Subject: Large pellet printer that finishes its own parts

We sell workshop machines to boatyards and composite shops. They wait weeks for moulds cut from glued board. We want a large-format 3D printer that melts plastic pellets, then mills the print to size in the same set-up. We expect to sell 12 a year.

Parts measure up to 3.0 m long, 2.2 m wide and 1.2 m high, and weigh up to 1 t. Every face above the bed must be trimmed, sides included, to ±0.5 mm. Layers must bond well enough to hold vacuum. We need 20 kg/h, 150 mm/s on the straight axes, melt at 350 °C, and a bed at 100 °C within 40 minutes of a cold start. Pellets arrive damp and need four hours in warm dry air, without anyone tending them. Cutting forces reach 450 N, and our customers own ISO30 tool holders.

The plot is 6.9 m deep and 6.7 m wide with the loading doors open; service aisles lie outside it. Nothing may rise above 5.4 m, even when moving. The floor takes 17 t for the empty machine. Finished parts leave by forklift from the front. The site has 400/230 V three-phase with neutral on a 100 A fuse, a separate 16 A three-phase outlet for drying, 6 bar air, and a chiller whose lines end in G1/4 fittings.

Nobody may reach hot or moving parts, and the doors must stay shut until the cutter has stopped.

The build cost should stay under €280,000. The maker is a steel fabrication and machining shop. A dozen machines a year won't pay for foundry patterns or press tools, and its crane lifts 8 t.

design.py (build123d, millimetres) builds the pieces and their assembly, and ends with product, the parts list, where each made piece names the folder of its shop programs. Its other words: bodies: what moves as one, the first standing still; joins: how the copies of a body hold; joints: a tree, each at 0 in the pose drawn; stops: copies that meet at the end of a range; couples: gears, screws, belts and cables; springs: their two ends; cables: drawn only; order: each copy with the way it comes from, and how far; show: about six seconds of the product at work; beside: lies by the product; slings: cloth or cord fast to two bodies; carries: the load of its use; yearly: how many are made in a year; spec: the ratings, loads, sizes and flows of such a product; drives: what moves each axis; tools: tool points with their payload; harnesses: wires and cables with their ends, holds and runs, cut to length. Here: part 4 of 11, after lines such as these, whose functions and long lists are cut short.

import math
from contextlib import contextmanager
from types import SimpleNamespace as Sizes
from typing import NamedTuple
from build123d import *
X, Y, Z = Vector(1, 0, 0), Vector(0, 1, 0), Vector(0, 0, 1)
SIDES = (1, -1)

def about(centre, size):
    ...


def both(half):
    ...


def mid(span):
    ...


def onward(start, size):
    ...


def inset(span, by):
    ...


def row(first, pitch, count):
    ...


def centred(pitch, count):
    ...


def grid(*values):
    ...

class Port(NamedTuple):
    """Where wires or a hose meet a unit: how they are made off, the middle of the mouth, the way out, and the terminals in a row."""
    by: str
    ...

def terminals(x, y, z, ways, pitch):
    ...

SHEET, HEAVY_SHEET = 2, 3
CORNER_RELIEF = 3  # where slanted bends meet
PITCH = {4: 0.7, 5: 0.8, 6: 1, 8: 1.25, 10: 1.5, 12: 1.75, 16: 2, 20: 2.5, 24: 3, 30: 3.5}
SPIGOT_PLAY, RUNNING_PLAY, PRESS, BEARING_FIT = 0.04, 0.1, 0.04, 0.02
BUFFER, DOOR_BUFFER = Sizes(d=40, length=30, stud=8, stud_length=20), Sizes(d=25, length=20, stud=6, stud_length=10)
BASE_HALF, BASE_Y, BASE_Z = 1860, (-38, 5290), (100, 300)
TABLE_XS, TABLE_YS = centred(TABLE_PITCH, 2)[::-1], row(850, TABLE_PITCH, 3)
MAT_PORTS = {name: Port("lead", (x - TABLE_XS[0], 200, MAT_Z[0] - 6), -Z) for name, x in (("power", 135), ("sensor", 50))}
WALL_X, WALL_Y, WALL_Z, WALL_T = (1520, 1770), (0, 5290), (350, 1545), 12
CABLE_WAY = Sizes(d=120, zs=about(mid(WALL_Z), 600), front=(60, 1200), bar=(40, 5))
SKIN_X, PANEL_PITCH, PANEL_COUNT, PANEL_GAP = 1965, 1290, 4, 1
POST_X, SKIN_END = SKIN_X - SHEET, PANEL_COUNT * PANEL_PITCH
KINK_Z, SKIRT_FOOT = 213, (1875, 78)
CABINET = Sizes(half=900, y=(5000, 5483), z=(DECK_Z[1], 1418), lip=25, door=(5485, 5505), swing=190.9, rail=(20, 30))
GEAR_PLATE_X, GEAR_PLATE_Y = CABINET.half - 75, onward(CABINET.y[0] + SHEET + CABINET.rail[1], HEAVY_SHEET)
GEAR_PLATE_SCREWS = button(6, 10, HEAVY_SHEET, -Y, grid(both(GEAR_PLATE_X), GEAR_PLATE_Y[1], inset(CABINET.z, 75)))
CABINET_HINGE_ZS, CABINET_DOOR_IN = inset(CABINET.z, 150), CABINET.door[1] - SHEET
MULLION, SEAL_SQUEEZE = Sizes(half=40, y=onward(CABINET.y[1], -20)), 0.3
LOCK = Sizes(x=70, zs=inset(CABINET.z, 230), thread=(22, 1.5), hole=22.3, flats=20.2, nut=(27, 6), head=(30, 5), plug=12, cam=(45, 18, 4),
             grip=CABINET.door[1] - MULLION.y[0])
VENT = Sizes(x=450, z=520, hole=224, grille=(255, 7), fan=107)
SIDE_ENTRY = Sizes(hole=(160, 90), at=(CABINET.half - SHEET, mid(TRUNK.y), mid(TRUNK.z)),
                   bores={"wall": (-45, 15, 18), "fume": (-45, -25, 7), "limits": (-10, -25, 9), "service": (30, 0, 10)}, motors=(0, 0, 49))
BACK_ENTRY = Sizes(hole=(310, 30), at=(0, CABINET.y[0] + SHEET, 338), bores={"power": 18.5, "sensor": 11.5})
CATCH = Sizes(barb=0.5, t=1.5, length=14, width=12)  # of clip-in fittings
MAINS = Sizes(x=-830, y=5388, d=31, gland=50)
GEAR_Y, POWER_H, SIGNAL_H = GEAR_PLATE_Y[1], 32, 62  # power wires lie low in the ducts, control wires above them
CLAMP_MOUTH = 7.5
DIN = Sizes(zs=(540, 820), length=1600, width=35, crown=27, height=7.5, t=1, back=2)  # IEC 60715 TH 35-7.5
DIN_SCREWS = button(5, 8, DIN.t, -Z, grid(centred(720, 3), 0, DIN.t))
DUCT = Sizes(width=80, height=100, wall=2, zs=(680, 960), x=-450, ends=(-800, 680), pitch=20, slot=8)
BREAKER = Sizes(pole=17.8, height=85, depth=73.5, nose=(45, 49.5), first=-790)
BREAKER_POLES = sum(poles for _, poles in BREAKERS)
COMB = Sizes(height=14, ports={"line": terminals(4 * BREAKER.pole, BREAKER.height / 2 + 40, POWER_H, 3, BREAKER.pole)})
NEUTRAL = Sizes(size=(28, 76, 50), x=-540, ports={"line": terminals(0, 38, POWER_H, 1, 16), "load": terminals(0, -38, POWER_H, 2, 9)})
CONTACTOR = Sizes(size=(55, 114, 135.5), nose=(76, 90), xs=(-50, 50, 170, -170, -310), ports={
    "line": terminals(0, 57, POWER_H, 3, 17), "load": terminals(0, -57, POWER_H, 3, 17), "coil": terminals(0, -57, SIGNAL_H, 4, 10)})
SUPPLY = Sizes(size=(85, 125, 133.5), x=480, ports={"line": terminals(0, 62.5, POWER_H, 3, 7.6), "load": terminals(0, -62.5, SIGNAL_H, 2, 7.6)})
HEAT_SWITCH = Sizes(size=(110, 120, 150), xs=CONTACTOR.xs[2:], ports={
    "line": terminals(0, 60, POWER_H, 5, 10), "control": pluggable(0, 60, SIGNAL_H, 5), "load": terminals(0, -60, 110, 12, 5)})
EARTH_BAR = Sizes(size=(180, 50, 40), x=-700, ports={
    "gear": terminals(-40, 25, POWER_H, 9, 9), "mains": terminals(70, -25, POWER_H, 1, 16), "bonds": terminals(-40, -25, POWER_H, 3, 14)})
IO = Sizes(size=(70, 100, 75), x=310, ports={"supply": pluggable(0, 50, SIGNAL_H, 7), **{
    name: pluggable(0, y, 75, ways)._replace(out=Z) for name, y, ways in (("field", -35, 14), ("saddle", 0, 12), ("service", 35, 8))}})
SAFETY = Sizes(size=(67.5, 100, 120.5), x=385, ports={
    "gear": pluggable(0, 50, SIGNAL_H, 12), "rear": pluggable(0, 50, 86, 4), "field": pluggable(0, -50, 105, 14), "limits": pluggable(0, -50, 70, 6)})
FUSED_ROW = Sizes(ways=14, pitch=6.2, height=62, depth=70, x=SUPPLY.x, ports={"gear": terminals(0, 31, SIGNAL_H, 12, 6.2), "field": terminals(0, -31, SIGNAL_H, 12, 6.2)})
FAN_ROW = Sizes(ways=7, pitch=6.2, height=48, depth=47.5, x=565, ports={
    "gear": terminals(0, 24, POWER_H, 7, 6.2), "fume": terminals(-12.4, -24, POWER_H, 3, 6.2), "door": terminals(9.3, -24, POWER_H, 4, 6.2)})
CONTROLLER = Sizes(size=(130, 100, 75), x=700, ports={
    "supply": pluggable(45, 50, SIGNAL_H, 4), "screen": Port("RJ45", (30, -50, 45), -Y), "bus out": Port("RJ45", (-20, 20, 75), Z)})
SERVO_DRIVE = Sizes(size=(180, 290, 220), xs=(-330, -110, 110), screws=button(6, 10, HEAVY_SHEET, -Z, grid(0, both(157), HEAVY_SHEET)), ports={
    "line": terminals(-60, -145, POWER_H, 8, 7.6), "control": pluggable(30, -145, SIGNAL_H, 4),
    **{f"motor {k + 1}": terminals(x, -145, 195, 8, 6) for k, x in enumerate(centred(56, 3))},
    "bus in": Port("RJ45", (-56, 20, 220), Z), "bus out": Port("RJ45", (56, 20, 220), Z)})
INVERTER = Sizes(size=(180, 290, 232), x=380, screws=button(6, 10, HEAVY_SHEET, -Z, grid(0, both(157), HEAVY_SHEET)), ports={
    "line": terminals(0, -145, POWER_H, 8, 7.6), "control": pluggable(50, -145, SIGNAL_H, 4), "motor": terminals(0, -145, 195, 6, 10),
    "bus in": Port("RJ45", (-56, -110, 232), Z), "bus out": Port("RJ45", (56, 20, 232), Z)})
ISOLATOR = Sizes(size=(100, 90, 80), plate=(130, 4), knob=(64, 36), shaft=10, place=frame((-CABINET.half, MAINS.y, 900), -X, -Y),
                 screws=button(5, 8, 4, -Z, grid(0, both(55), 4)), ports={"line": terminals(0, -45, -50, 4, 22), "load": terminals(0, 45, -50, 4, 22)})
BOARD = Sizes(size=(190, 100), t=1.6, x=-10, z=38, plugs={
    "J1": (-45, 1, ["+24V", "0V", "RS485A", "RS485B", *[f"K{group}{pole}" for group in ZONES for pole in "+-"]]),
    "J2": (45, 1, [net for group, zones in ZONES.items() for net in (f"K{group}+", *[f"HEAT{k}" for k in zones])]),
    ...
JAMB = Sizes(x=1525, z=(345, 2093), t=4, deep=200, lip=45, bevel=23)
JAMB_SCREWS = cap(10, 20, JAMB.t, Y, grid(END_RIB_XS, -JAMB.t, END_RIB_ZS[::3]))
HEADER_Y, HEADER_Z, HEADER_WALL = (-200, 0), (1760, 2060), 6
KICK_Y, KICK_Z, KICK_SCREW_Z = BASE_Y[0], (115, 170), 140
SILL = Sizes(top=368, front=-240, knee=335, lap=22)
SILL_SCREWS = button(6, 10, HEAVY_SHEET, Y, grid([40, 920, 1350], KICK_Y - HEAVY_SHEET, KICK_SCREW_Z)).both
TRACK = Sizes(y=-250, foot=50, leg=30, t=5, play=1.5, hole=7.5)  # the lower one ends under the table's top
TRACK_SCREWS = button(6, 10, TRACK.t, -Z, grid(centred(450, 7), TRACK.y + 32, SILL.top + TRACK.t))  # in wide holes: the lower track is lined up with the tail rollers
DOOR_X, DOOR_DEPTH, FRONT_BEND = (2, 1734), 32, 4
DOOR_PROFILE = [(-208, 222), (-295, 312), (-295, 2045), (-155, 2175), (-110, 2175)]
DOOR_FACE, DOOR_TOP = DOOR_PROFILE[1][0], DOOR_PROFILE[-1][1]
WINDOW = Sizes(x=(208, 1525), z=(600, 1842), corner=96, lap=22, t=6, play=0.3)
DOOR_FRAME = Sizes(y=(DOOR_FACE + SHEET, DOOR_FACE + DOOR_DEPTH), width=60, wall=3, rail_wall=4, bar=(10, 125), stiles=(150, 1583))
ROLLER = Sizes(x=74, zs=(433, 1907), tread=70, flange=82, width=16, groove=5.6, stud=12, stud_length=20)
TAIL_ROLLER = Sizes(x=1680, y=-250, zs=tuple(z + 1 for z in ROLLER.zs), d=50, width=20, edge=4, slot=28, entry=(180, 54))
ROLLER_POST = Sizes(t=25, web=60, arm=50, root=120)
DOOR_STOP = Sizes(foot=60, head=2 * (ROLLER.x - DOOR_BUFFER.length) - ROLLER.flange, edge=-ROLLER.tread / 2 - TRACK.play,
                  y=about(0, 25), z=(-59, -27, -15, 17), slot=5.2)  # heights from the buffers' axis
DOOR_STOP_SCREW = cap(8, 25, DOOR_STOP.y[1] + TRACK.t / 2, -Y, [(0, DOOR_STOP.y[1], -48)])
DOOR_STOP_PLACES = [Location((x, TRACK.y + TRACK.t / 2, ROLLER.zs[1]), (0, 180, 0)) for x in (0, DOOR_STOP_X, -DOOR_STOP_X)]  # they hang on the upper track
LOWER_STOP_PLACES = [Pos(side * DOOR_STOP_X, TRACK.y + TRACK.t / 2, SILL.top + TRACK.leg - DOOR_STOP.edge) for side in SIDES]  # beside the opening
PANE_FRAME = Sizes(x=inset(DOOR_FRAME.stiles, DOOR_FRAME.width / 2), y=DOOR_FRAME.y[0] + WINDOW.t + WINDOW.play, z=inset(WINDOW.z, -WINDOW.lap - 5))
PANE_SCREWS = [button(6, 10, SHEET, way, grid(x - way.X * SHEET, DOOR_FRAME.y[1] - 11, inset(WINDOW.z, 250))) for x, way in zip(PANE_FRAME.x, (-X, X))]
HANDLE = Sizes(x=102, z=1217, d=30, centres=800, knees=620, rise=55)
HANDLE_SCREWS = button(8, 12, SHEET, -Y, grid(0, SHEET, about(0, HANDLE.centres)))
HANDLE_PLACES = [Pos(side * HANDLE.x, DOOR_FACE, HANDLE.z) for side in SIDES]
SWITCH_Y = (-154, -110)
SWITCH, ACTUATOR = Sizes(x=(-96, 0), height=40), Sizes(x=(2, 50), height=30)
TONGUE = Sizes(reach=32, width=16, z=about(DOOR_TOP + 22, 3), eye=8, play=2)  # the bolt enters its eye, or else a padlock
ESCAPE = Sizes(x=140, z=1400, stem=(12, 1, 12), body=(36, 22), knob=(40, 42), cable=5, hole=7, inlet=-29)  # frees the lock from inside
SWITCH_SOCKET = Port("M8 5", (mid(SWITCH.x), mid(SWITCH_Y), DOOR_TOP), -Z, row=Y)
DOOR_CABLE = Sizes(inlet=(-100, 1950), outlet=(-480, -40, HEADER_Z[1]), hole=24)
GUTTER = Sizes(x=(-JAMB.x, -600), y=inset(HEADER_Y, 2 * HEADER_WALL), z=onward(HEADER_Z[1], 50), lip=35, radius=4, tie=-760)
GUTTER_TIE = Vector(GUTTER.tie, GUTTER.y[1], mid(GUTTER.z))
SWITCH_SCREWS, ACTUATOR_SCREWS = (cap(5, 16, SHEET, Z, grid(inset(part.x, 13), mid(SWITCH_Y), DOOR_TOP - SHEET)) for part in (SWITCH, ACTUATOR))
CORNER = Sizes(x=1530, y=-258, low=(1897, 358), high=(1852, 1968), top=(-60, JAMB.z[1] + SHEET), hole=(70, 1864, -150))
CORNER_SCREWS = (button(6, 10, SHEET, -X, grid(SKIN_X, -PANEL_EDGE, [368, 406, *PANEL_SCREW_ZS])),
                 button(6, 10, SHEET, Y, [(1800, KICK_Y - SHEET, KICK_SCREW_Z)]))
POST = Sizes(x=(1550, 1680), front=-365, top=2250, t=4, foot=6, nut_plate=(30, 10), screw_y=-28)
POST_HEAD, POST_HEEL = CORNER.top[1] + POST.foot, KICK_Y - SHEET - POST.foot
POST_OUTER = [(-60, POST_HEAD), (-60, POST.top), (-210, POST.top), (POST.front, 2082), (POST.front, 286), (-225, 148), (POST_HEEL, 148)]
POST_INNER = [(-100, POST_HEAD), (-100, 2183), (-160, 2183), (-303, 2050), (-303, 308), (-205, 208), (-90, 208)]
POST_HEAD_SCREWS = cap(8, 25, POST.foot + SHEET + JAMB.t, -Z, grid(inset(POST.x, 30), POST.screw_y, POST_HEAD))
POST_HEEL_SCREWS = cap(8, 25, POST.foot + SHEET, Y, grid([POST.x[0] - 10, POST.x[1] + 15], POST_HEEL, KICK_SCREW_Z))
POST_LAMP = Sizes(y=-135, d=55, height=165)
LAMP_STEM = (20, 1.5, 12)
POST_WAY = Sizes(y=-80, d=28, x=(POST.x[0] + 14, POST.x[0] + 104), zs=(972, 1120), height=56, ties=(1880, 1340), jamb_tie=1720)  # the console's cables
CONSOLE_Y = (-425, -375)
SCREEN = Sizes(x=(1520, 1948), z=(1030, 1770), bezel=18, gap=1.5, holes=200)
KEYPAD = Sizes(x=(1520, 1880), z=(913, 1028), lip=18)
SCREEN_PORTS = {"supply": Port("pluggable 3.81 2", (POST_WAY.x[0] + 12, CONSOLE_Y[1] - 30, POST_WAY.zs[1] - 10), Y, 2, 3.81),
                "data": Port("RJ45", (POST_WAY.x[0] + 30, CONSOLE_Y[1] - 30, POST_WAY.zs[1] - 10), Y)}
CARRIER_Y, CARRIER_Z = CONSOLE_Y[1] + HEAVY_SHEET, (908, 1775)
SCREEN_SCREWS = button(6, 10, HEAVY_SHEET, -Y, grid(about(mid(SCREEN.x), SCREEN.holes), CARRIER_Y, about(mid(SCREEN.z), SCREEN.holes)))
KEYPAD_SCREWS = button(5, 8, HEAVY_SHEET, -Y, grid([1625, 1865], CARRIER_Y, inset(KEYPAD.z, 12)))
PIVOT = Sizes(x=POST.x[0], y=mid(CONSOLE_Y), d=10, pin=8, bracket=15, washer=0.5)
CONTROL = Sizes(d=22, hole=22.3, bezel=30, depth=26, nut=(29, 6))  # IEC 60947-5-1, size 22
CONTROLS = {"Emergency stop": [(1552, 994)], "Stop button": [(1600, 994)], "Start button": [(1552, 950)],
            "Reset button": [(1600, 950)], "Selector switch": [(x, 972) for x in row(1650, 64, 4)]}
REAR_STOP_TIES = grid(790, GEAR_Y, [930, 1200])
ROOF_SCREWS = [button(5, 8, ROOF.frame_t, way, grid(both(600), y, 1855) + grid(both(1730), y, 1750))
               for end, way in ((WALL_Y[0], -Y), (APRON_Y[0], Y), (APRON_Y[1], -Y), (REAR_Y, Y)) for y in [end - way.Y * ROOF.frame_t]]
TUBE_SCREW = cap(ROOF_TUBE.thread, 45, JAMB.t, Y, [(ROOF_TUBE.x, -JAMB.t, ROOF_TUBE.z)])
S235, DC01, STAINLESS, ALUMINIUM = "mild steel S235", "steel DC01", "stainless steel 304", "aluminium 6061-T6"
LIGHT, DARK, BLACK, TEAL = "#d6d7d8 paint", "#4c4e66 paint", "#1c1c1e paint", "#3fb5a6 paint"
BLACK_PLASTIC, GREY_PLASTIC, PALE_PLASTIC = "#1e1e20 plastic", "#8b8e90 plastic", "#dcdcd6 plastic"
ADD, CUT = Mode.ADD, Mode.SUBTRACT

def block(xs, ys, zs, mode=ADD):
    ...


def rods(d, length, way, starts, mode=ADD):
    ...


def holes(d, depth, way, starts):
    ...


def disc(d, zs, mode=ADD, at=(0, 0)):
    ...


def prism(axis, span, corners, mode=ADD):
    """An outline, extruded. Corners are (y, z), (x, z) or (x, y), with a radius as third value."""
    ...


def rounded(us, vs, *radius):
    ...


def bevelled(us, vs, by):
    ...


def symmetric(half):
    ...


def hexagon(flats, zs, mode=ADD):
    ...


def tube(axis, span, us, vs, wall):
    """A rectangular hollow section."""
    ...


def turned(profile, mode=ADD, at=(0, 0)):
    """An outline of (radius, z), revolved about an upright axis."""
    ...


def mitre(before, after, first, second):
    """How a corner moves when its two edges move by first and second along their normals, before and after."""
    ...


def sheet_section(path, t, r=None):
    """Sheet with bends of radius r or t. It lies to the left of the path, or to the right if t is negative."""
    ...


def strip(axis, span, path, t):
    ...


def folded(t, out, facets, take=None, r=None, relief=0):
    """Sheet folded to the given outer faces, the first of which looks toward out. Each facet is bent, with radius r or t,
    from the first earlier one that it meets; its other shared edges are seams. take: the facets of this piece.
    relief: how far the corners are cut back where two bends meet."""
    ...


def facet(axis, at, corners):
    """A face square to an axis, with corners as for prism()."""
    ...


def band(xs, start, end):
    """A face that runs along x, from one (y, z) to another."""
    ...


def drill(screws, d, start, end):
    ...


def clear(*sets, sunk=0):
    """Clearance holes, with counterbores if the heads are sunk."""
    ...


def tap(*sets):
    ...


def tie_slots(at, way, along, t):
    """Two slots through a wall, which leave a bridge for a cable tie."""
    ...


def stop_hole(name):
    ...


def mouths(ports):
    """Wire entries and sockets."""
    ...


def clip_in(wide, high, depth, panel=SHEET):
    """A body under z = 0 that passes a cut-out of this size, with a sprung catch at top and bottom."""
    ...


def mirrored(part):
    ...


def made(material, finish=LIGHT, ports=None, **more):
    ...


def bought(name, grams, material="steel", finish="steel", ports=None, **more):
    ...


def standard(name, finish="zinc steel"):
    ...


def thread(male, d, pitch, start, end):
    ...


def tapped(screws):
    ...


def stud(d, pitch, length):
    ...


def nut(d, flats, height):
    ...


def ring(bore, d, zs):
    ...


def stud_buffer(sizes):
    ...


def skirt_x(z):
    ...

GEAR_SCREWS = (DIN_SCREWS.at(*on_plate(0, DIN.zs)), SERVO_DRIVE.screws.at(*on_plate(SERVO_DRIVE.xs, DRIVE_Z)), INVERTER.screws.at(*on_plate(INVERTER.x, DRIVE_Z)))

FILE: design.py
@made(S235)
def make_cabinet_rail():
    with BuildPart() as part:
        block(about(GEAR_PLATE_X, CABINET.rail[0]), onward(GEAR_PLATE_Y[0], -CABINET.rail[1]), inset(CABINET.z, 40))
        tap(GEAR_PLATE_SCREWS)
    return part.part


@made("galvanised steel DX51D", "zinc steel")
def make_cabinet_mounting_plate():
    with BuildPart() as plate:
        prism(Y, GEAR_PLATE_Y, rounded(both(CABINET.half - 50), inset(CABINET.z, 50), 5))
        clear(GEAR_PLATE_SCREWS)
        tap(*GEAR_SCREWS)
        for at in REAR_STOP_TIES:
            tie_slots(at, -Y, Z, HEAVY_SHEET)
    return plate.part


def pan(xs, ys, zs):
    """A face at the first y, with four edges folded to the second."""
    folded(SHEET, Y * (ys[0] - ys[1]), [facet(Y, ys[0], rounded(xs, zs)), *[facet(X, x, rounded(ys, zs)) for x in xs], *[facet(Z, z, rounded(xs, ys)) for z in zs]])


@made(DC01)
def make_cabinet_door():
    with BuildPart() as door:
        pan((2, CABINET.half), CABINET.door[::-1], CABINET.z)
        block(about(VENT.x, VENT.hole), onward(CABINET_DOOR_IN, SHEET), about(VENT.z, VENT.hole), CUT)
        with BuildSketch(*[Plane(at, x_dir=X, z_dir=Y) for at in grid(LOCK.x, CABINET_DOOR_IN, LOCK.zs)]):
            Circle(LOCK.hole / 2)
            Rectangle(LOCK.hole, LOCK.flats, mode=Mode.INTERSECT)
        extrude(amount=SHEET, mode=CUT)
    return door.part


def seal(xs, ys, zs, width):
    """The shut door squeezes it by a quarter of its height or more. It is drawn so, a few tenths into its seat"""
    with BuildPart() as part:
        prism(Y, ys, rounded(xs, zs, width + 2))
        prism(Y, ys, rounded(inset(xs, width), inset(zs, width), 2), CUT)
    return part.part


@bought("self-adhesive hollow EPDM sponge profile 14 x 27, wall 2, 0.1 N/mm at a quarter's squeeze, drawn as squeezed", 190, "foam", "black rubber")
def make_cabinet_seal():
    """It pushes the door with 390 N, of which each of the two locks takes 105."""
    xs, ys, zs, width, wall = inset((2, CABINET.half), 6), (CABINET.y[1] - SEAL_SQUEEZE, CABINET_DOOR_IN), inset(CABINET.z, 6), 14, 2
    with BuildPart() as profile:
        add(seal(xs, ys, zs, width))
        add(seal(inset(xs, wall), inset(ys, wall), inset(zs, wall), width - 2 * wall), mode=CUT)
        holes(wall, 2 * wall, -X, [(xs[0] + width, mid(ys), mid(zs))])  # lets its air out
    return profile.part


LOCK_NAME = "die-cast quarter-turn lock M22 x 1.5 with square key, grip 42, steel cam 45"


@bought(LOCK_NAME, 85, "zinc", "chrome", threads=stud(*LOCK.thread, LOCK.grip))
def make_lock_housing():
    head, high = LOCK.head
    with BuildPart() as housing:
        disc(LOCK.thread[0], (-LOCK.grip, 0))
        block(both(head), about(0, LOCK.flats - 0.2), (-LOCK.grip, 0), Mode.INTERSECT)
        turned([(0, 0), (head / 2, 0), (head / 2 - 2, high), (0, high)])
        disc(LOCK.plug + RUNNING_PLAY, (-LOCK.grip, high), CUT)
    return housing.part

@bought("steel nut M22 x 1.5 for quarter-turn locks, with earthing teeth", 12, finish="zinc steel", threads=[thread(False, *LOCK.thread, (0, 0, 0), (0, 0, LOCK.nut[1]))])
def make_lock_nut():
    return nut(LOCK.thread[0], *LOCK.nut)


@bought(LOCK_NAME, 45, finish="zinc steel")
def make_lock_cam():
    reach, wide, t = LOCK.cam
    with BuildPart() as cam:
        prism(Z, onward(-LOCK.grip, -t), rounded((-wide / 2, reach), about(0, wide), 6))
        disc(LOCK.plug, (-LOCK.grip, -2))
        block(both(3), both(3), (-2, LOCK.head[1]))
    return cam.part


def vent(depth):
    side, t = VENT.grille
    prism(Z, (0, t), rounded(about(0, side), about(0, side), 6))
    clip_in(VENT.hole, VENT.hole, depth)
    block(about(0, VENT.hole - 10), about(0, VENT.hole - 10), (-20, 0), CUT)  # takes the filter mat
    with Locations(*grid(centred(70, 3), centred(14, 15), t / 2)):
        Box(64, 7, t, mode=CUT)


@bought("clip-in filter fan 230 V 35 W, 230 m3/h", 1800, "ABS", PALE_PLASTIC, {"lead": Port("lead", (0.1 - VENT.hole / 2, 90, -40), -X)})
def make_cabinet_fan():
    with BuildPart() as fan:
        vent(VENT.fan)
        disc(VENT.hole - 24, (-VENT.fan, -20), CUT)
        disc(80, (-VENT.fan, -45))
        with Locations((0, 0, 3 - VENT.fan)), PolarLocations(0, 2, 45, 180):
            Box(VENT.hole - 10, 10, 6)
        with Locations((0, 0, -68)), PolarLocations(65, 7):
            Box(60, 42, 2, rotation=(35, 0, 0))
        for r in row(48, 10, 5):  # finger guard
            turned(rounded((r, r + 2), onward(-VENT.fan, 2)))
    return fan.part


@bought("clip-in outlet filter, cut-out 224", 420, "ABS", PALE_PLASTIC)
def make_cabinet_outlet():
    with BuildPart() as outlet:
        vent(20)
    return outlet.part


def entry_plate(hole, bores):
    with BuildPart() as plate:
        prism(Z, (0, 6), rounded(about(0, hole[0] + 12), about(0, hole[1] + 12), 6))
        clip_in(*hole, CATCH.length + 2)
        for x, y, d in bores:
            disc(d, (-CATCH.length - 2, 6), CUT, (x, y))
    return plate.part


@bought("clip-in cable entry plate 160 x 90 with membranes, pierced", 190, "PA6", BLACK_PLASTIC)
def make_right_entry_plate():
    return entry_plate(SIDE_ENTRY.hole, [(-y, z, d) for y, z, d in SIDE_ENTRY.bores.values()])


@bought("clip-in cable entry plate 160 x 90 with a split insert for a bundle", 190, "PA6", BLACK_PLASTIC)
def make_left_entry_plate():
    return entry_plate(SIDE_ENTRY.hole, [SIDE_ENTRY.motors])


@bought("clip-in cable entry plate 310 x 30 with membranes, pierced", 140, "PA6", BLACK_PLASTIC)
def make_heater_entry_plate():
    return entry_plate(BACK_ENTRY.hole, [(side * (TABLE_XS[0] + MAT_PORTS[name].at[0]), 0, d) for name, d in BACK_ENTRY.bores.items() for side in SIDES])


def gland(sizes):
    d = sizes.gland
    with BuildPart() as part:
        turned([(0, -0.3 * d - 3), (d / 2, -0.3 * d - 3), (d / 2, d, 0.2 * d), (0, d)])
        for zs in ((0, 0.2 * d), (0.4 * d, 0.75 * d)):
            hexagon(1.2 * d, zs)
        disc(sizes.d, both(d), CUT)
    return part.part


def gland_of(sizes, grams):
    return bought(f"cable gland M{sizes.gland} x 1.5, nylon, IP68", grams, "PA6", GREY_PLASTIC, threads=stud(sizes.gland, 1.5, 0.3 * sizes.gland + 3))


def locknut_of(sizes, grams):
    return bought(f"locknut M{sizes.gland} x 1.5, nylon", grams, "PA6", GREY_PLASTIC, threads=[thread(False, sizes.gland, 1.5, (0, 0, 0), (0, 0, 6))])


@gland_of(MAINS, 120)
def make_mains_gland():
    return gland(MAINS)


@locknut_of(MAINS, 12)
def make_mains_gland_nut():
    return nut(MAINS.gland, 1.2 * MAINS.gland, 6)


@bought("weld-on earthing stud M6 with its nut", 12, S235, "copper", {"ring": Port("ring M6", (0, 0, 5), X, row=Z)})
def make_earth_stud():
    with BuildPart() as part:
        disc(25, (0, 5))
        disc(6, (5, 18))
        hexagon(10, (7, 12))
    return part.part


@bought("self-adhesive cable tie mount 28 x 28", 2, "PA6", PALE_PLASTIC)
def make_tie_mount():
    with BuildPart() as mount:
        prism(Z, (0, 2), rounded(both(14), both(14), 3))
        block(both(6), both(6), (2, 6))
        block(both(3), both(6), (2, 4), CUT)
    return mount.part


# ======================================================================================== Cabinet gear

@bought("top-hat rail 35 x 7.5, 1600 long", 540, finish="zinc steel")
def make_gear_rail():
    brim, crown, top, t = DIN.width / 2, DIN.crown / 2, DIN.height, DIN.t
    with BuildPart() as part:
        prism(X, about(0, DIN.length), symmetric([(crown, 0), (crown, top - t), (brim, top - t), (brim, top), (crown - t, top), (crown - t, t)]))
        clear(DIN_SCREWS)
    return part.part


def rail_unit(size, nose=None):
    """A housing that snaps on the top-hat rail. nose: the height of its front, and where that begins."""
    wide, high, deep = size
    xs, edge, under = about(0, wide), DIN.width / 2 + 0.1, DIN.height - DIN.t
    front = [(high / 2, nose[1], 2), (nose[0] / 2, nose[1]), (nose[0] / 2, deep, 2)] if nose else [(high / 2, deep, 2)]
    prism(X, xs, symmetric([(high / 2, DIN.back), *front]))
    prism(X, xs, symmetric([(edge - 0.6, 0), (edge - 0.6, under), (edge, under), (edge, DIN.height)]), CUT)
    block(xs, onward(-edge, 1), (DIN.height, 18), CUT)
    block(xs, onward(-edge - CATCH.t, -1), (0, 18), CUT)


def clamp_screws(ports, face):
    """The wells of the terminals' screws, in the face at this height."""
    for port in ports:
        holes(min(7, 0.6 * port.pitch), 6, -Z, grid([port.at[0] + x for x in centred(port.pitch, port.ways)], port.at[1] - 9 * port.out.Y, face))


def marks(xs, ys, z, size):
    """Shallow recesses in a front: lamps, displays, vents."""
    with Locations(*grid(xs, ys, z)):
        Box(*size, 2, mode=CUT)


def breaker_ports(poles):
    return {name: terminals(0, side * BREAKER.height / 2, POWER_H, poles, BREAKER.pole) for name, side in (("line", 1), ("load", -1))}


def breaker(poles):
    with BuildPart() as part:
        rail_unit((poles * BREAKER.pole - 0.2, BREAKER.height, BREAKER.depth), BREAKER.nose)
        prism(X, about(0, poles * BREAKER.pole - 6), [(-8, BREAKER.depth), (4, BREAKER.depth), (10, BREAKER.depth + 9), (5, BREAKER.depth + 11)])
        mouths(breaker_ports(poles))
        clamp_screws(breaker_ports(poles).values(), BREAKER.nose[1])
    return part.part


def breaker_of(poles, rating):
    return bought(f"miniature circuit breaker, {poles}-pole, C{rating}, 400 V", 68 * poles, "PA6", PALE_PLASTIC, breaker_ports(poles))


@breaker_of(3, 40)
def make_drive_breaker():
    return breaker(3)


@breaker_of(3, 32)
def make_table_breaker():
    return breaker(3)


@breaker_of(3, 16)
def make_extruder_breaker():
    return breaker(3)


@breaker_of(1, 6)
def make_control_breaker():
    return breaker(1)


@bought("pin busbar, three phases in the order L1 L2 L3, cut to 13 pins, 125 A, with feed terminals and clamp pins", 520, "copper", GREY_PLASTIC, COMB.ports)
def make_busbar():
    top, feed = BREAKER.height / 2, COMB.ports["line"]
    with BuildPart() as bar:
        block(about(0, BREAKER_POLES * BREAKER.pole), onward(top, COMB.height), about(POWER_H, 26))
        block(about(feed.at[0], feed.ways * feed.pitch), (top, feed.at[1]), about(POWER_H, 32))
        rods(CLAMP_MOUTH, 7, -Y, grid(centred(BREAKER.pole, BREAKER_POLES), top, POWER_H))
        mouths(COMB.ports)
        clamp_screws([feed], POWER_H + 16)
    return bar.part


@bought("neutral distribution block, 125 A, on a rail foot", 140, "PA6", "#3a6fc4 plastic", NEUTRAL.ports)
def make_neutral_terminals():
    with BuildPart() as part:
        rail_unit(NEUTRAL.size)
        mouths(NEUTRAL.ports)
        clamp_screws(NEUTRAL.ports.values(), NEUTRAL.size[2])
    return part.part


@bought("contactor, 3-pole, 40 A 400 V, with mirror contact, coil 24 V 5 W", 555, "PA6", "#4a4d52 plastic", CONTACTOR.ports)
def make_contactor():
    with BuildPart() as part:
        rail_unit(CONTACTOR.size, CONTACTOR.nose)
        mouths(CONTACTOR.ports)
        clamp_screws([CONTACTOR.ports["line"], CONTACTOR.ports["load"]], CONTACTOR.nose[1])
        marks(0, 0, CONTACTOR.size[2], (24, 12))
    return part.part


@bought("rail power supply, 230 V to 24 V 20 A", 1040, "aluminium", "aluminium", SUPPLY.ports)
def make_power_supply():
    with BuildPart() as part:
        rail_unit(SUPPLY.size)
        mouths(SUPPLY.ports)
        marks(centred(8, 9), both(30), SUPPLY.size[2], (3, 36))
    return part.part


@bought("four-channel solid-state relay on a heat sink, 4 x 30 A 400 V at 40 C, with 20 A fuses, control 24 V", 1500, "aluminium", "blackened steel", HEAT_SWITCH.ports)
def make_heater_switch():
    _, high, deep = HEAT_SWITCH.size
    with BuildPart() as part:
        rail_unit(HEAT_SWITCH.size)
        with Locations(*grid(both(44), 0, row(24, 9, 7))):  # fins
            Box(24, high, 6, mode=CUT)
        mouths(HEAT_SWITCH.ports)
        rods(14, 6, Z, grid(centred(25, 4), 20, deep))  # fuse caps
        marks(centred(25, 4), -15, deep, (4, 4))
    return part.part


@bought("brass earth bar with 13 clamps, on a rail foot", 480, "brass", "brass", EARTH_BAR.ports)
def make_earth_bar():
    with BuildPart() as bar:
        rail_unit(EARTH_BAR.size)
        mouths(EARTH_BAR.ports)
        clamp_screws(EARTH_BAR.ports.values(), EARTH_BAR.size[2])
    return bar.part


def module(sizes, lamps):
    with BuildPart() as part:
        rail_unit(sizes.size)
        mouths(sizes.ports)
        marks(centred(6, lamps), both(4), sizes.size[2], (3, 3))
    return part.part


@bought("input and output module, 24 in, 12 out, RS-485, 24 V 4 W", 310, "ABS", "#4a4d52 plastic", IO.ports)
def make_input_module():
    return module(IO, 10)


@bought("safety relay for three stop buttons, guard lock with enabling input, and limits, with delayed contacts, 24 V 6 W", 420, "PA6", "#e6c419 plastic", SAFETY.ports)
def make_safety_relay():
    return module(SAFETY, 6)


@bought("motion controller, ten EtherCAT axes, 24 V 15 W", 520, "ABS", "#4a4d52 plastic", CONTROLLER.ports)
def make_motion_controller():
    return module(CONTROLLER, 4)


def terminal_row(sizes):
    with BuildPart() as part:
        rail_unit((sizes.ways * sizes.pitch + 4, sizes.height, sizes.depth))
        mouths(sizes.ports)
        clamp_screws(sizes.ports.values(), sizes.depth)
        marks(centred(sizes.pitch, sizes.ways + 1), 0, sizes.depth, (0.4, sizes.height))
    return part.part


@bought("row of 24 V terminals with 4 A fuses and bridges", 260, "PA6", GREY_PLASTIC, FUSED_ROW.ports)
def make_fused_terminals():
    return terminal_row(FUSED_ROW)


@bought("row of 230 V terminals with bridges", 60, "PA6", GREY_PLASTIC, FAN_ROW.ports)
def make_fan_terminals():
    return terminal_row(FAN_ROW)


def drive_unit(sizes):
    wide, high, deep = sizes.size
    with BuildPart() as part:
        prism(Z, (0, sizes.screws.grip), rounded(about(0, wide), about(0, high + 44), 4))
        prism(X, about(0, wide), symmetric([(high / 2, 0), (high / 2, deep, 8)]))
        with Locations(*grid(centred(10, 15), high / 2, [45, 150])):  # air outlets
            Box(4, 6, 70, mode=CUT)
        marks(0, 95, deep, (70, 30))
        rods(9, 1.5, Z, grid(centred(16, 4), 62, deep))
        mouths(sizes.ports)
        clear(sizes.screws)
    return part.part


@bought("three-axis servo drive, 400 V 6 kW, EtherCAT, with brake resistor and safe torque off", 6900, "PC-ABS", "#35373b plastic", SERVO_DRIVE.ports)
def make_servo_drive():
    return drive_unit(SERVO_DRIVE)


@bought("spindle inverter, 400 V 11 kW, EtherCAT, with safe torque off", 6800, "PC-ABS", "#35373b plastic", INVERTER.ports)
def make_spindle_inverter():
    return drive_unit(INVERTER)


ISOLATOR_NAME = "main switch, 4-pole, 125 A 400 V, with detents and a padlock handle"


@bought(ISOLATOR_NAME, 640, "PA6", "#e6c419 plastic", ISOLATOR.ports)
def make_main_switch():
    (wide, high, deep), (side, t) = ISOLATOR.size, ISOLATOR.plate
    with BuildPart() as switch:
        prism(Z, (0, t), rounded(about(0, side), about(0, side), 8))
        block(about(0, wide), about(0, high), (-deep, 0))
        disc(ISOLATOR.shaft + RUNNING_PLAY, (-30, t), CUT)
        mouths(ISOLATOR.ports)
        clear(ISOLATOR.screws)
    return switch.part


@bought(ISOLATOR_NAME, 60, "PA6", "#c8201c plastic")
def make_main_switch_handle():
    (d, high), t = ISOLATOR.knob, ISOLATOR.plate[1]
    with BuildPart() as handle:
        turned([(0, -30), (ISOLATOR.shaft / 2, -30), (ISOLATOR.shaft / 2, t), (d / 2, t), (d / 2, t + 10, 3), (0, t + 10)])
        prism(Z, (t + 1, high), rounded(both(7), both(d / 2 + 8), 6))
        holes(8, 14, X, grid(-7, centred(18, 3), high - 11))
    return handle.part


@made("FR4", "#1d6b3a plastic")
def make_heater_board():
    with BuildPart() as board:
        prism(Z, (0, BOARD.t), rounded(*[about(0, size) for size in BOARD.size], 2))
    return board.part


@bought("rail carrier for a circuit board of 190 x 100, with snap hooks", 150, "PA6", "#3c8a4c plastic")
def make_board_carrier():
    (wide, high), top = BOARD.size, BOARD.z + BOARD.t
    with BuildPart() as carrier:
        rail_unit((wide + 8, high + 8, top + 6))
        block(about(0, wide + 0.2), about(0, high + 0.2), (BOARD.z, top + 6), CUT)
        block(about(0, wide - 12), about(0, high + 8), (BOARD.z, top + 6), CUT)  # open for the plugs
        block(about(0, wide - 4), about(0, high - 4), (22, top), CUT)
        for side in SIDES:
            edge = side * (wide / 2 + 0.1)
            block(onward(edge + side * CATCH.t, side * 4), both(45), (22, top + 6), CUT)
            block(onward(edge, -side * 3), both(45), (22, top), CUT)
            prism(Y, both(44), [(edge, top), *[(edge - side * 1.5, top + z) for z in (0, 2)], (edge, top + 6)])
    return carrier.part


BREAKOUTS = [(DUCT.x, z, DUCT.width - 2 * DUCT.wall) for z in inset(DUCT.zs, DUCT.width / 2)]  # where wires pass a duct's wall: the middle of the opening, and its width


def wiring_duct(xs, zs):
    """Lies along its longer side. Fingers are broken out where wires pass."""
    level, wall = xs[1] - xs[0] > DUCT.width, DUCT.wall
    ys, span = onward(GEAR_Y, DUCT.height), xs if level else zs
    slots = [mid(span) + k for k in centred(DUCT.pitch, int(span[1] - span[0]) // DUCT.pitch - 1)]
    with BuildPart() as duct:
        block(xs, ys, zs)
        block(inset(xs, 0 if level else wall), inset(ys, wall), inset(zs, wall if level else 0), CUT)
        with Locations(*(grid(slots, mid(ys), mid(zs)) if level else grid(mid(xs), mid(ys), slots))):
            Box(*(DUCT.slot, DUCT.height - 16, DUCT.width)[::1 if level else -1], mode=CUT)
        block(xs, onward(GEAR_Y, DIN.height + 1), about(DIN.zs[1], DIN.width + 2), CUT)  # the riser bridges a rail
        for x, z, width in BREAKOUTS:
            if level and z in zs:
                block(about(x, width), inset(ys, 6), about(z, 2 * wall), CUT)
    return duct.part


def duct_of(length):
    return bought(f"self-adhesive slotted wiring duct {DUCT.width} x {DUCT.height} with lid, {length} long", 0.9 * length, "PVC", GREY_PLASTIC)


@duct_of(1480)
def make_lower_duct():
    return wiring_duct(DUCT.ends, about(DUCT.zs[0], DUCT.width))


@duct_of(1170)
def make_upper_duct():
    return wiring_duct((DUCT.x - DUCT.width / 2, DUCT.ends[1]), about(DUCT.zs[1], DUCT.width))


@duct_of(200)
def make_riser_duct():
    return wiring_duct(about(DUCT.x, DUCT.width), inset(DUCT.zs, DUCT.width / 2))


# ======================================================================================== Front frame and doors

def door_jamb():
    low, top = JAMB.z
    with BuildPart() as jamb:
        folded(JAMB.t, Y, [facet(Y, 0, rounded((JAMB.x, POST_X), JAMB.z)),
                           facet(X, JAMB.x, [(0, low), (0, top - 10), (JAMB.bevel - JAMB.deep, top - 10), (-JAMB.deep, top - 10 - JAMB.bevel), (-JAMB.deep, low)]),
                           facet(X, POST_X, rounded((-JAMB.lip, 0), (low, top - 10))),
                           facet(Z, top, rounded(inset((JAMB.x, POST_X), 10), (-JAMB.lip, 0)))])
        holes(CABLE_WAY.front[0], JAMB.t, -Y, [(mid(WALL_X), 0, CABLE_WAY.front[1])])
        holes(30, JAMB.t, X, [(JAMB.x, *DOOR_CABLE.inlet)])
        tie_slots((mid(WALL_X), 0, POST_WAY.jamb_tie), -Y, Z, JAMB.t)
        clear(JAMB_SCREWS, TUBE_SCREW, POST_HEAD_SCREWS)
        tap(CORNER_SCREWS[0], ROOF_SCREWS[0])
    return jamb.part


@made(S235)
def make_right_jamb():
    with BuildPart() as jamb:
        add(door_jamb())
        stop_hole("inside")
    return jamb.part


@made(S235)
def make_left_jamb():
    return mirrored(door_jamb())


@made(S235)
def make_post_nut_plate():
    """Under the right jamb's top flange"""
    width, t = POST.nut_plate
    with BuildPart() as plate:
        block(inset(POST.x, 15), about(POST.screw_y, width), onward(JAMB.z[1] - JAMB.t, -t))
        tap(POST_HEAD_SCREWS)
    return plate.part


@made(S235)
def make_header():
    with BuildPart() as header:
        tube(X, both(JAMB.x), HEADER_Y, HEADER_Z, HEADER_WALL)
        holes(DOOR_CABLE.hole, HEADER_WALL, -Z, [DOOR_CABLE.outlet])
        tap(ROOF_SCREWS[0])
    return header.part


@made(DC01)
def make_cable_gutter():
    """Keeps the loop of the door's cable on the header, away from the rollers."""
    (front, rear), (floor, rim) = GUTTER.y, GUTTER.z
    with BuildPart() as gutter:
        prism(X, GUTTER.x, sheet_section([(front, floor + GUTTER.lip), (front, floor), (rear, floor), (rear, rim)], SHEET, GUTTER.radius))
        tie_slots(GUTTER_TIE, -Y, X, SHEET)
    return gutter.part


@made(S235, DARK)
def make_sill_apron():
    """Laps behind the sill, as the brake can't close the two in one piece"""
    kick, lap = KICK_Y - HEAVY_SHEET, SILL.front + HEAVY_SHEET
    with BuildPart() as apron:
        strip(X, both(JAMB.x), [(lap, SILL.knee + SILL.lap), (lap, SILL.knee - HEAVY_SHEET), (kick, KICK_Z[1]), (kick, KICK_Z[0])], HEAVY_SHEET)
        clear(SILL_SCREWS)
    return apron.part


@made(S235, DARK)
def make_sill():
    with BuildPart() as sill:
        strip(X, both(JAMB.x), [(0, BASE_Z[1]), (0, SILL.top), (SILL.front, SILL.top), (SILL.front, SILL.knee)], HEAVY_SHEET)
        tap(TRACK_SCREWS)
    return sill.part


def track(heel, way, leg):
    """An angle whose upright leg, pointing up or down, carries the rollers."""
    y, t = TRACK.y, TRACK.t
    prism(X, both(JAMB.x), [(y, heel), (y + TRACK.foot, heel), (y + TRACK.foot, heel + way * t), (y + t, heel + way * t), (y + t, heel + way * leg), (y, heel + way * leg)])


@made(S235, DARK)
def make_lower_door_track():
    with BuildPart() as part:
        track(SILL.top, 1, TRACK.leg)
        clear(DOOR_STOP_SCREW.at(*LOWER_STOP_PLACES))
        drill(TRACK_SCREWS, TRACK.hole, 0, TRACK.t)
    return part.part


@made(S235, DARK)
def make_upper_door_track():
    with BuildPart() as part:
        track(ROLLER.zs[1] - DOOR_STOP.edge + TRACK.foot, -1, TRACK.foot)
        clear(DOOR_STOP_SCREW.at(*DOOR_STOP_PLACES))
    return part.part


@made(S235, "blackened steel")
def make_door_stop():
    """Sits astride the track, is bolted through it, and carries the buffers that the rollers run against."""
    widths = DOOR_STOP.foot, DOOR_STOP.foot, DOOR_STOP.head, DOOR_STOP.head
    with BuildPart() as stop:
        prism(Y, DOOR_STOP.y, symmetric([(width / 2, z) for width, z in zip(widths, DOOR_STOP.z)]))
        block(about(0, DOOR_STOP.foot), about(0, DOOR_STOP.slot), (DOOR_STOP.z[0], DOOR_STOP.edge), CUT)
        holes(DOOR_BUFFER.stud, DOOR_STOP.head, X, [(-DOOR_STOP.head / 2, 0, 0)])
        clear(DOOR_STOP_SCREW._replace(grip=DOOR_STOP_SCREW.grip - TRACK.t))
        tap(DOOR_STOP_SCREW)
    return stop.part


@bought("polyurethane buffer 25 x 20 with stud M6", 22, "rubber", "black rubber", threads=stud(DOOR_BUFFER.stud, PITCH[DOOR_BUFFER.stud], DOOR_BUFFER.stud_length))
def make_door_buffer():
    """Takes the 10 J of a door at 0.5 m/s with 2.5 kN. An opening door meets two, above and below its centre of mass, so that it does not pitch."""
    return stud_buffer(DOOR_BUFFER)


def door_skin():
    points = [Vector(p) for p in DOOR_PROFILE[:4]]
    inward = [(b - a).cross(Z).normalized() for a, b in zip(points, points[1:])]
    moves = [inward[0] * DOOR_DEPTH, *[mitre(a, b, DOOR_DEPTH, DOOR_DEPTH) for a, b in zip(inward, inward[1:])], inward[-1] * DOOR_DEPTH]
    inner = [tuple(p + move)[:2] for p, move in zip(points, moves)]
    with BuildPart() as skin:
        folded(SHEET, -Y, [band(DOOR_X, a, b) for a, b in zip(DOOR_PROFILE, DOOR_PROFILE[1:])]
               + [facet(X, x, [DOOR_PROFILE[k], DOOR_PROFILE[k + 1], inner[k + 1], inner[k]]) for x in DOOR_X for k in range(3)], r=FRONT_BEND, relief=CORNER_RELIEF)
        prism(Y, onward(DOOR_FACE, SHEET), bevelled(WINDOW.x, WINDOW.z, WINDOW.corner), CUT)
        middle = (points[0] + points[1]) / 2
        with BuildSketch(Plane((300, middle.X, middle.Y), x_dir=X, z_dir=(0, inward[0].X, inward[0].Y))):  # air inlets
            with GridLocations(66, 40, 8, 2):
                SlotOverall(30, 6)
        extrude(amount=SHEET + 1, both=True, mode=CUT)
        clear(HANDLE_SCREWS.at(HANDLE_PLACES[0]))
    return skin.part


@made(DC01, DARK)
def make_right_door():
    with BuildPart() as door:
        add(door_skin())
        clear(ACTUATOR_SCREWS)
    return door.part


@made(DC01, DARK)
def make_left_door():
    with BuildPart() as door:
        add(mirrored(door_skin()))
        holes(14, SHEET, -Z, [SWITCH_SOCKET.at])
        holes(ESCAPE.hole, SHEET, -Z, [(ESCAPE.inlet, mid(SWITCH_Y), DOOR_TOP)])
        clear(SWITCH_SCREWS)
    return door.part


@made(S235, DARK)
def make_door_roller_bar():
    with BuildPart() as bar:
        block(DOOR_FRAME.bar, DOOR_FRAME.y, about(0, DOOR_FRAME.width))
        holes(ROLLER.stud, DOOR_DEPTH, Y, [(ROLLER.x, DOOR_FACE, 0)])
    return bar.part


RAIL_SLOT_FLOOR = DOOR_FRAME.y[1] - 2 * DOOR_FRAME.rail_wall
RAIL_SLOT = rounded((TAIL_ROLLER.entry[0], TAIL_ROLLER.x + TAIL_ROLLER.slot), about(0, TAIL_ROLLER.slot), 10)


@made(S235, DARK)
def make_door_rail():
    """The tail roller runs inside it, and comes in by the round entry, which lies beyond the door's stop."""
    with BuildPart() as part:
        tube(X, (DOOR_FRAME.bar[1], DOOR_X[1] - 8), DOOR_FRAME.y, about(0, DOOR_FRAME.width), DOOR_FRAME.rail_wall)
        prism(Y, (RAIL_SLOT_FLOOR, DOOR_FRAME.y[1]), RAIL_SLOT, CUT)
        holes(TAIL_ROLLER.entry[1], DOOR_DEPTH, Y, [(TAIL_ROLLER.entry[0], RAIL_SLOT_FLOOR, 0)])
        disc(ESCAPE.hole, about(0, DOOR_FRAME.width), CUT, (ESCAPE.x, mid(DOOR_FRAME.y)))  # vents the stile, and passes the release's cable
    return part.part


@made(S235)
def make_roller_post():
    """Stands on the jamb, and reaches forward to the two tail rollers."""
    low, high = inset(TAIL_ROLLER.zs, -ROLLER_POST.arm / 2)
    tip, web = TAIL_ROLLER.y, -JAMB.t - ROLLER_POST.web
    with BuildPart() as post:
        prism(X, about(TAIL_ROLLER.x, ROLLER_POST.t), [(-JAMB.t, low), (-JAMB.t, high), (tip, high), (tip, high - ROLLER_POST.arm), (web, high - ROLLER_POST.root, 30),
                                                       (web, low + ROLLER_POST.root, 30), (tip, low + ROLLER_POST.arm), (tip, low)])
        holes(ROLLER.stud, ROLLER.stud_length + 6, Y, grid(TAIL_ROLLER.x, tip, TAIL_ROLLER.zs))
    return post.part


@bought("track roller 50 x 20 on a ball bearing, with eccentric bush and stud M12", 340, threads=stud(ROLLER.stud, PITCH[ROLLER.stud], ROLLER.stud_length))
def make_tail_roller():
    """The bushes are set so that both rollers of a door bear. Wheel, bearing, bush and stud are drawn as one"""
    r, (back, front) = TAIL_ROLLER.d / 2, about(TAIL_ROLLER.y - mid(DOOR_FRAME.y), TAIL_ROLLER.width)
    with BuildPart() as roller:
        turned([(0, back), (r, back, TAIL_ROLLER.edge), (r, front, TAIL_ROLLER.edge), (0, front)])
        disc(2 * ROLLER.stud, (0, back))
        disc(ROLLER.stud, (-ROLLER.stud_length, 0))
        hexagon(8, onward(front, -8), CUT)
    return roller.part


@made(S235, DARK)
def make_door_stile():
    """All four are alike; one takes the escape release."""
    with BuildPart() as stile:
        tube(Z, inset(ROLLER.zs, DOOR_FRAME.width / 2), about(0, DOOR_FRAME.width), DOOR_FRAME.y, DOOR_FRAME.wall)
        tap(*[screws.at(Pos(-x, 0, 0)) for screws, x in zip(PANE_SCREWS, DOOR_FRAME.stiles)])
        holes(ESCAPE.stem[0], DOOR_FRAME.wall, -Y, [(DOOR_FRAME.stiles[0] - ESCAPE.x, DOOR_FRAME.y[1], ESCAPE.z)])
    return stile.part


@made("PC", "#2a2b2b plastic")
def make_door_pane():
    """Stands on the lower rail, and is free to grow between the skin and its frame."""
    zs = ROLLER.zs[0] + DOOR_FRAME.width / 2, WINDOW.z[1] + WINDOW.lap
    with BuildPart() as pane:
        prism(Y, onward(DOOR_FACE + SHEET, WINDOW.t), rounded(inset(WINDOW.x, -WINDOW.lap), zs))
    return pane.part


@made(DC01, DARK)
def make_pane_frame():
    ys = PANE_FRAME.y, DOOR_FRAME.y[1]
    with BuildPart() as part:
        strip(Z, PANE_FRAME.z, [(PANE_FRAME.x[0], ys[1]), (PANE_FRAME.x[0], ys[0]), (PANE_FRAME.x[1], ys[0]), (PANE_FRAME.x[1], ys[1])], SHEET)
        prism(Y, ys, bevelled(WINDOW.x, WINDOW.z, WINDOW.corner), CUT)
        clear(*PANE_SCREWS)
    return part.part


@bought("grooved track roller 70 on a ball bearing, with eccentric bush and stud M12", 560, threads=stud(ROLLER.stud, PITCH[ROLLER.stud], ROLLER.stud_length))
def make_door_roller():
    """The bush sets it to the track by 1.5 each way. Wheel, bearing, bush and stud are drawn as one"""
    centre = TRACK.y + TRACK.t / 2 - DOOR_FRAME.y[1]
    with BuildPart() as roller:
        disc(ROLLER.flange, about(centre, ROLLER.width))
        turned(rounded((ROLLER.tread / 2, ROLLER.flange), about(centre, ROLLER.groove)), CUT)
        disc(2 * ROLLER.stud, (0, centre))
        disc(ROLLER.stud, (-ROLLER.stud_length, 0))
        hexagon(8, onward(centre, ROLLER.width), CUT)
    return roller.part


@bought("aluminium bow handle 30, centres 800, tapped M8", 1500, "aluminium", "aluminium", threads=tapped(HANDLE_SCREWS))
def make_door_handle():
    run = (HANDLE.centres - HANDLE.knees) / 2
    with BuildPart() as handle:
        with BuildLine(Plane.YZ) as bow:
            FilletPolyline((HANDLE.rise, -HANDLE.centres / 2 - run), (-HANDLE.rise, -HANDLE.knees / 2), (-HANDLE.rise, HANDLE.knees / 2),
                           (HANDLE.rise, HANDLE.centres / 2 + run), radius=2 * HANDLE.d)
        with BuildSketch(Plane(bow.line @ 0, z_dir=bow.line % 0)):
            Circle(HANDLE.d / 2)
        sweep(path=bow.line)
        split(bisect_by=Plane.XZ)
        drill(HANDLE_SCREWS, HANDLE_SCREWS.d, 0, HANDLE_SCREWS.length + 2)
    return handle.part


def door_sensor(sizes, screws):
    with BuildPart() as part:
        prism(Z, onward(DOOR_TOP, sizes.height), rounded(sizes.x, SWITCH_Y, 4))
        tap(screws)
    return part.part


@bought("tongue interlock with guard locking, 1300 N, locked by spring, freed by solenoid 24 V 5 W or release cable, brass inserts M5", 260, "PA6-GF30", BLACK_PLASTIC,
        {"socket": SWITCH_SOCKET}, threads=tapped(SWITCH_SCREWS))
def make_door_switch():
    """It stays locked without power, while the spindle runs down."""
    with BuildPart() as switch:
        add(door_sensor(SWITCH, SWITCH_SCREWS))
        block((-TONGUE.reach - TONGUE.play, 0), about(mid(SWITCH_Y), TONGUE.width + 2 * TONGUE.play), inset(TONGUE.z, -TONGUE.play), CUT)
    return switch.part


@bought("steel tongue for the door interlock, on a block with brass inserts M5", 100, "PA6-GF30", BLACK_PLASTIC, threads=tapped(ACTUATOR_SCREWS))
def make_door_switch_target():
    with BuildPart() as target:
        add(door_sensor(ACTUATOR, ACTUATOR_SCREWS))
        prism(Z, TONGUE.z, rounded((-TONGUE.reach, mid(ACTUATOR.x)), about(mid(SWITCH_Y), TONGUE.width), 5))
        disc(TONGUE.eye, TONGUE.z, CUT, (TONGUE.eye + 2 - TONGUE.reach, mid(SWITCH_Y)))
    return target.part

@bought("escape release for the door interlock: palm knob with Bowden cable, stem M12 x 1", 120, "aluminium", "#c8201c paint", threads=stud(*ESCAPE.stem))
def make_escape_release():
    (d, neck), (knob, top), (stem, _, length) = ESCAPE.body, ESCAPE.knob, ESCAPE.stem
    with BuildPart() as release:
        turned([(0, -length), (stem / 2, -length), (stem / 2, 0), (d / 2, 0), (d / 2, neck, 2), (stem / 2, neck), (stem / 2, top - 8), (knob / 2, top - 8), (knob / 2, top, 5), (0, top)])
    return release.part


def corner_cover():
    inner, kick, top = CORNER.x, KICK_Y - SHEET, CORNER.top[1]
    low, high = (Vector(x, CORNER.y, z) for x, z in (CORNER.low, CORNER.high))
    peak = Vector(SKIN_X, *CORNER.top)
    down = Vector(0, kick - low.Y, KICK_Z[1] - low.Z)  # along the lower slope
    bevel, start = (high - low).cross(peak - low), Vector(SKIN_X, low.Y, low.Z)
    heel = start + down * ((low - start).dot(bevel) / down.dot(bevel))
    kink = start + down * ((KINK_Z - low.Z) / down.Z)
    toe, sole = (Vector(skirt_x(z), kick, z) for z in reversed(KICK_Z))

    def to_door(*edge):
        return [(inner, edge[0].Y, edge[0].Z), *edge, (inner, edge[-1].Y, edge[-1].Z)]

    with BuildPart() as cover:
        folded(SHEET, -Y, [to_door(low, high), [low, heel, peak, high],
                           to_door(high, peak), to_door(peak, Vector(SKIN_X, 0, top)),
                           to_door(low, heel, kink, toe), to_door(toe, sole),
                           [peak, heel, kink, (SKIN_X, 0, KINK_Z), (SKIN_X, 0, top)]], r=FRONT_BEND, relief=CORNER_RELIEF)
        d, x, y = CORNER.hole
        inward = X.cross(down).normalized()
        holes(d, 2 * SHEET, inward, [Vector(x, low.Y, low.Z) + down * ((y - low.Y) / down.Y) - inward])
        for z in TAIL_ROLLER.zs:  # behind the door
            block((inner, TAIL_ROLLER.x + TAIL_ROLLER.slot / 2), onward(CORNER.y, SHEET), about(z, TAIL_ROLLER.slot), CUT)
        clear(*CORNER_SCREWS)
    return cover.part


@made(DC01, DARK)
def make_right_corner_cover():
    with BuildPart() as cover:
        add(corner_cover())
        slope = Vector(0, CORNER.top[0] - CORNER.y, CORNER.top[1] - CORNER.high[1])
        inward = slope.cross(X).normalized()
        holes(POST_WAY.d + 6, 2 * SHEET, inward, [Vector(mid(POST.x), *CORNER.top) + slope * ((POST_WAY.y - 2 - CORNER.top[0]) / slope.Y) - inward])
        clear(POST_HEAD_SCREWS, POST_HEEL_SCREWS)
    return cover.part


@made(DC01, DARK)
def make_left_corner_cover():
    return mirrored(corner_cover())


# ======================================================================================== Console

@made(S235, DARK)
def make_post_side():
    with BuildPart() as side:
        prism(X, onward(POST.x[0], POST.t), [*POST_OUTER, (POST_HEEL, KICK_Z[1] - 4), *reversed(POST_INNER)])
    return side.part


@made(S235, DARK)
def make_post_face():
    with BuildPart() as face:
        strip(X, inset(POST.x, POST.t), POST_OUTER, POST.t)
        holes(LAMP_STEM[0], POST.t, -Z, [(mid(POST.x), POST_LAMP.y, POST.top)])
        for z in POST_WAY.zs:
            prism(Y, onward(POST.front, POST.t), rounded(POST_WAY.x, about(z + 15, POST_WAY.height + 30), 10), CUT)
    return face.part


@made(S235, DARK)
def make_post_back():
    with BuildPart() as back:
        strip(X, inset(POST.x, POST.t), POST_INNER, -POST.t)
        for z in POST_WAY.ties:
            tie_slots((mid(POST.x), POST_INNER[3][0], z), -Y, Z, POST.t)
    return back.part


@made(S235, DARK)
def make_post_head_plate():
    with BuildPart() as plate:
        block(POST.x, (POST_INNER[0][0], 0), onward(POST_HEAD, -POST.foot))
        holes(POST_WAY.d, POST.foot, -Z, [(mid(POST.x), POST_WAY.y, POST_HEAD)])
        clear(POST_HEAD_SCREWS)
    return plate.part


@made(S235, DARK)
def make_post_heel_plate():
    with BuildPart() as plate:
        block((CORNER.x, POST.x[1] + 30), onward(POST_HEEL, POST.foot), inset(KICK_Z, 4))
        clear(POST_HEEL_SCREWS)
    return plate.part


@made(S235, DARK)
def make_console_bracket():
    reach = POST.front - PIVOT.y
    with BuildPart() as bracket:
        prism(Z, (0, PIVOT.bracket), [(-15, -15, 8), (25, -15, 8), (70, reach), (-15, reach)])
        disc(PIVOT.d, (0, PIVOT.bracket), CUT)
    return bracket.part


@bought("pivot screw M10 with a plain end of 8", 18, finish="blackened steel", threads=stud(PIVOT.d, PITCH[PIVOT.d], PIVOT.bracket))
def make_console_pivot():
    with BuildPart() as pivot:
        disc(16, (0, 6))
        disc(PIVOT.d, (-PIVOT.bracket, 0))
        disc(PIVOT.pin, (-PIVOT.bracket - 5, 0))
        hexagon(6, (2, 6), CUT)
    return pivot.part


@standard("DIN137 M8")
def make_wave_washer():
    """Drawn as squeezed; it is 1.6 high when free. The carrier's own spring takes up what the welded brackets stray."""
    return ring(8.4, 16, (0, PIVOT.washer))


@made(DC01, BLACK)
def make_console_carrier():
    tab = rounded((SCREEN.x[0], PIVOT.x + 60), (CONSOLE_Y[0], CARRIER_Y))
    outline = [(SCREEN.x[0], CARRIER_Z[0]), (KEYPAD.x[1], CARRIER_Z[0]), (KEYPAD.x[1], CARRIER_Z[1]), (SCREEN.x[0], CARRIER_Z[1])]
    with BuildPart() as carrier:
        folded(HEAVY_SHEET, Y, [facet(Y, CARRIER_Y, outline), *[facet(Z, z, tab) for z in CARRIER_Z]])
        disc(PIVOT.pin + 0.2, CARRIER_Z, CUT, (PIVOT.x, PIVOT.y))
        for z in POST_WAY.zs:
            prism(Y, (CONSOLE_Y[1], CARRIER_Y), rounded(onward(POST_WAY.x[0], 44), about(z, POST_WAY.height), 10), CUT)
        clear(SCREEN_SCREWS, KEYPAD_SCREWS)
    return carrier.part


@bought("self-adhesive rubber bumper 16 x 7", 2, "rubber", "black rubber")
def make_console_bumper():
    with BuildPart() as bumper:
        disc(16, (0, POST.front - CARRIER_Y))
    return bumper.part


SCREEN_NAME = "touch panel computer, 32 inch, 24 V 60 W"


@bought(SCREEN_NAME, 9500, "ABS", BLACK_PLASTIC, SCREEN_PORTS, threads=tapped(SCREEN_SCREWS))
def make_screen_case():
    with BuildPart() as case:
        prism(Y, CONSOLE_Y, rounded(SCREEN.x, SCREEN.z, 8))
        block(inset(SCREEN.x, SCREEN.bezel), onward(CONSOLE_Y[0], 3), inset(SCREEN.z, SCREEN.bezel), CUT)
        prism(Y, onward(CONSOLE_Y[1], -30), rounded(onward(POST_WAY.x[0], 44), about(POST_WAY.zs[1], POST_WAY.height), 10), CUT)
        mouths(SCREEN_PORTS)
        tap(SCREEN_SCREWS)
    return case.part


@bought(SCREEN_NAME, 1400, "glass", "#a9cfc6 plastic")
def make_screen_glass():
    with BuildPart() as glass:
        block(inset(SCREEN.x, SCREEN.bezel + SCREEN.gap), onward(CONSOLE_Y[0] + 1, 2), inset(SCREEN.z, SCREEN.bezel + SCREEN.gap))
    return glass.part


@made(DC01, BLACK)
def make_keypad_case():
    (front, back), (low, high) = CONSOLE_Y, KEYPAD.z
    with BuildPart() as case:
        folded(SHEET, -Y, [facet(Y, front, rounded(KEYPAD.x, KEYPAD.z)),
                           *[facet(Z, z, rounded(KEYPAD.x, CONSOLE_Y)) for z in KEYPAD.z],
                           *[facet(Y, back, rounded(KEYPAD.x, zs)) for zs in (onward(low, KEYPAD.lip), onward(high, -KEYPAD.lip))],
                           *[facet(X, x, rounded(CONSOLE_Y, KEYPAD.z)) for x in KEYPAD.x]])
        holes(CONTROL.hole, SHEET, Y, [(x, front, z) for spots in CONTROLS.values() for x, z in spots])
        tap(KEYPAD_SCREWS)
    return case.part
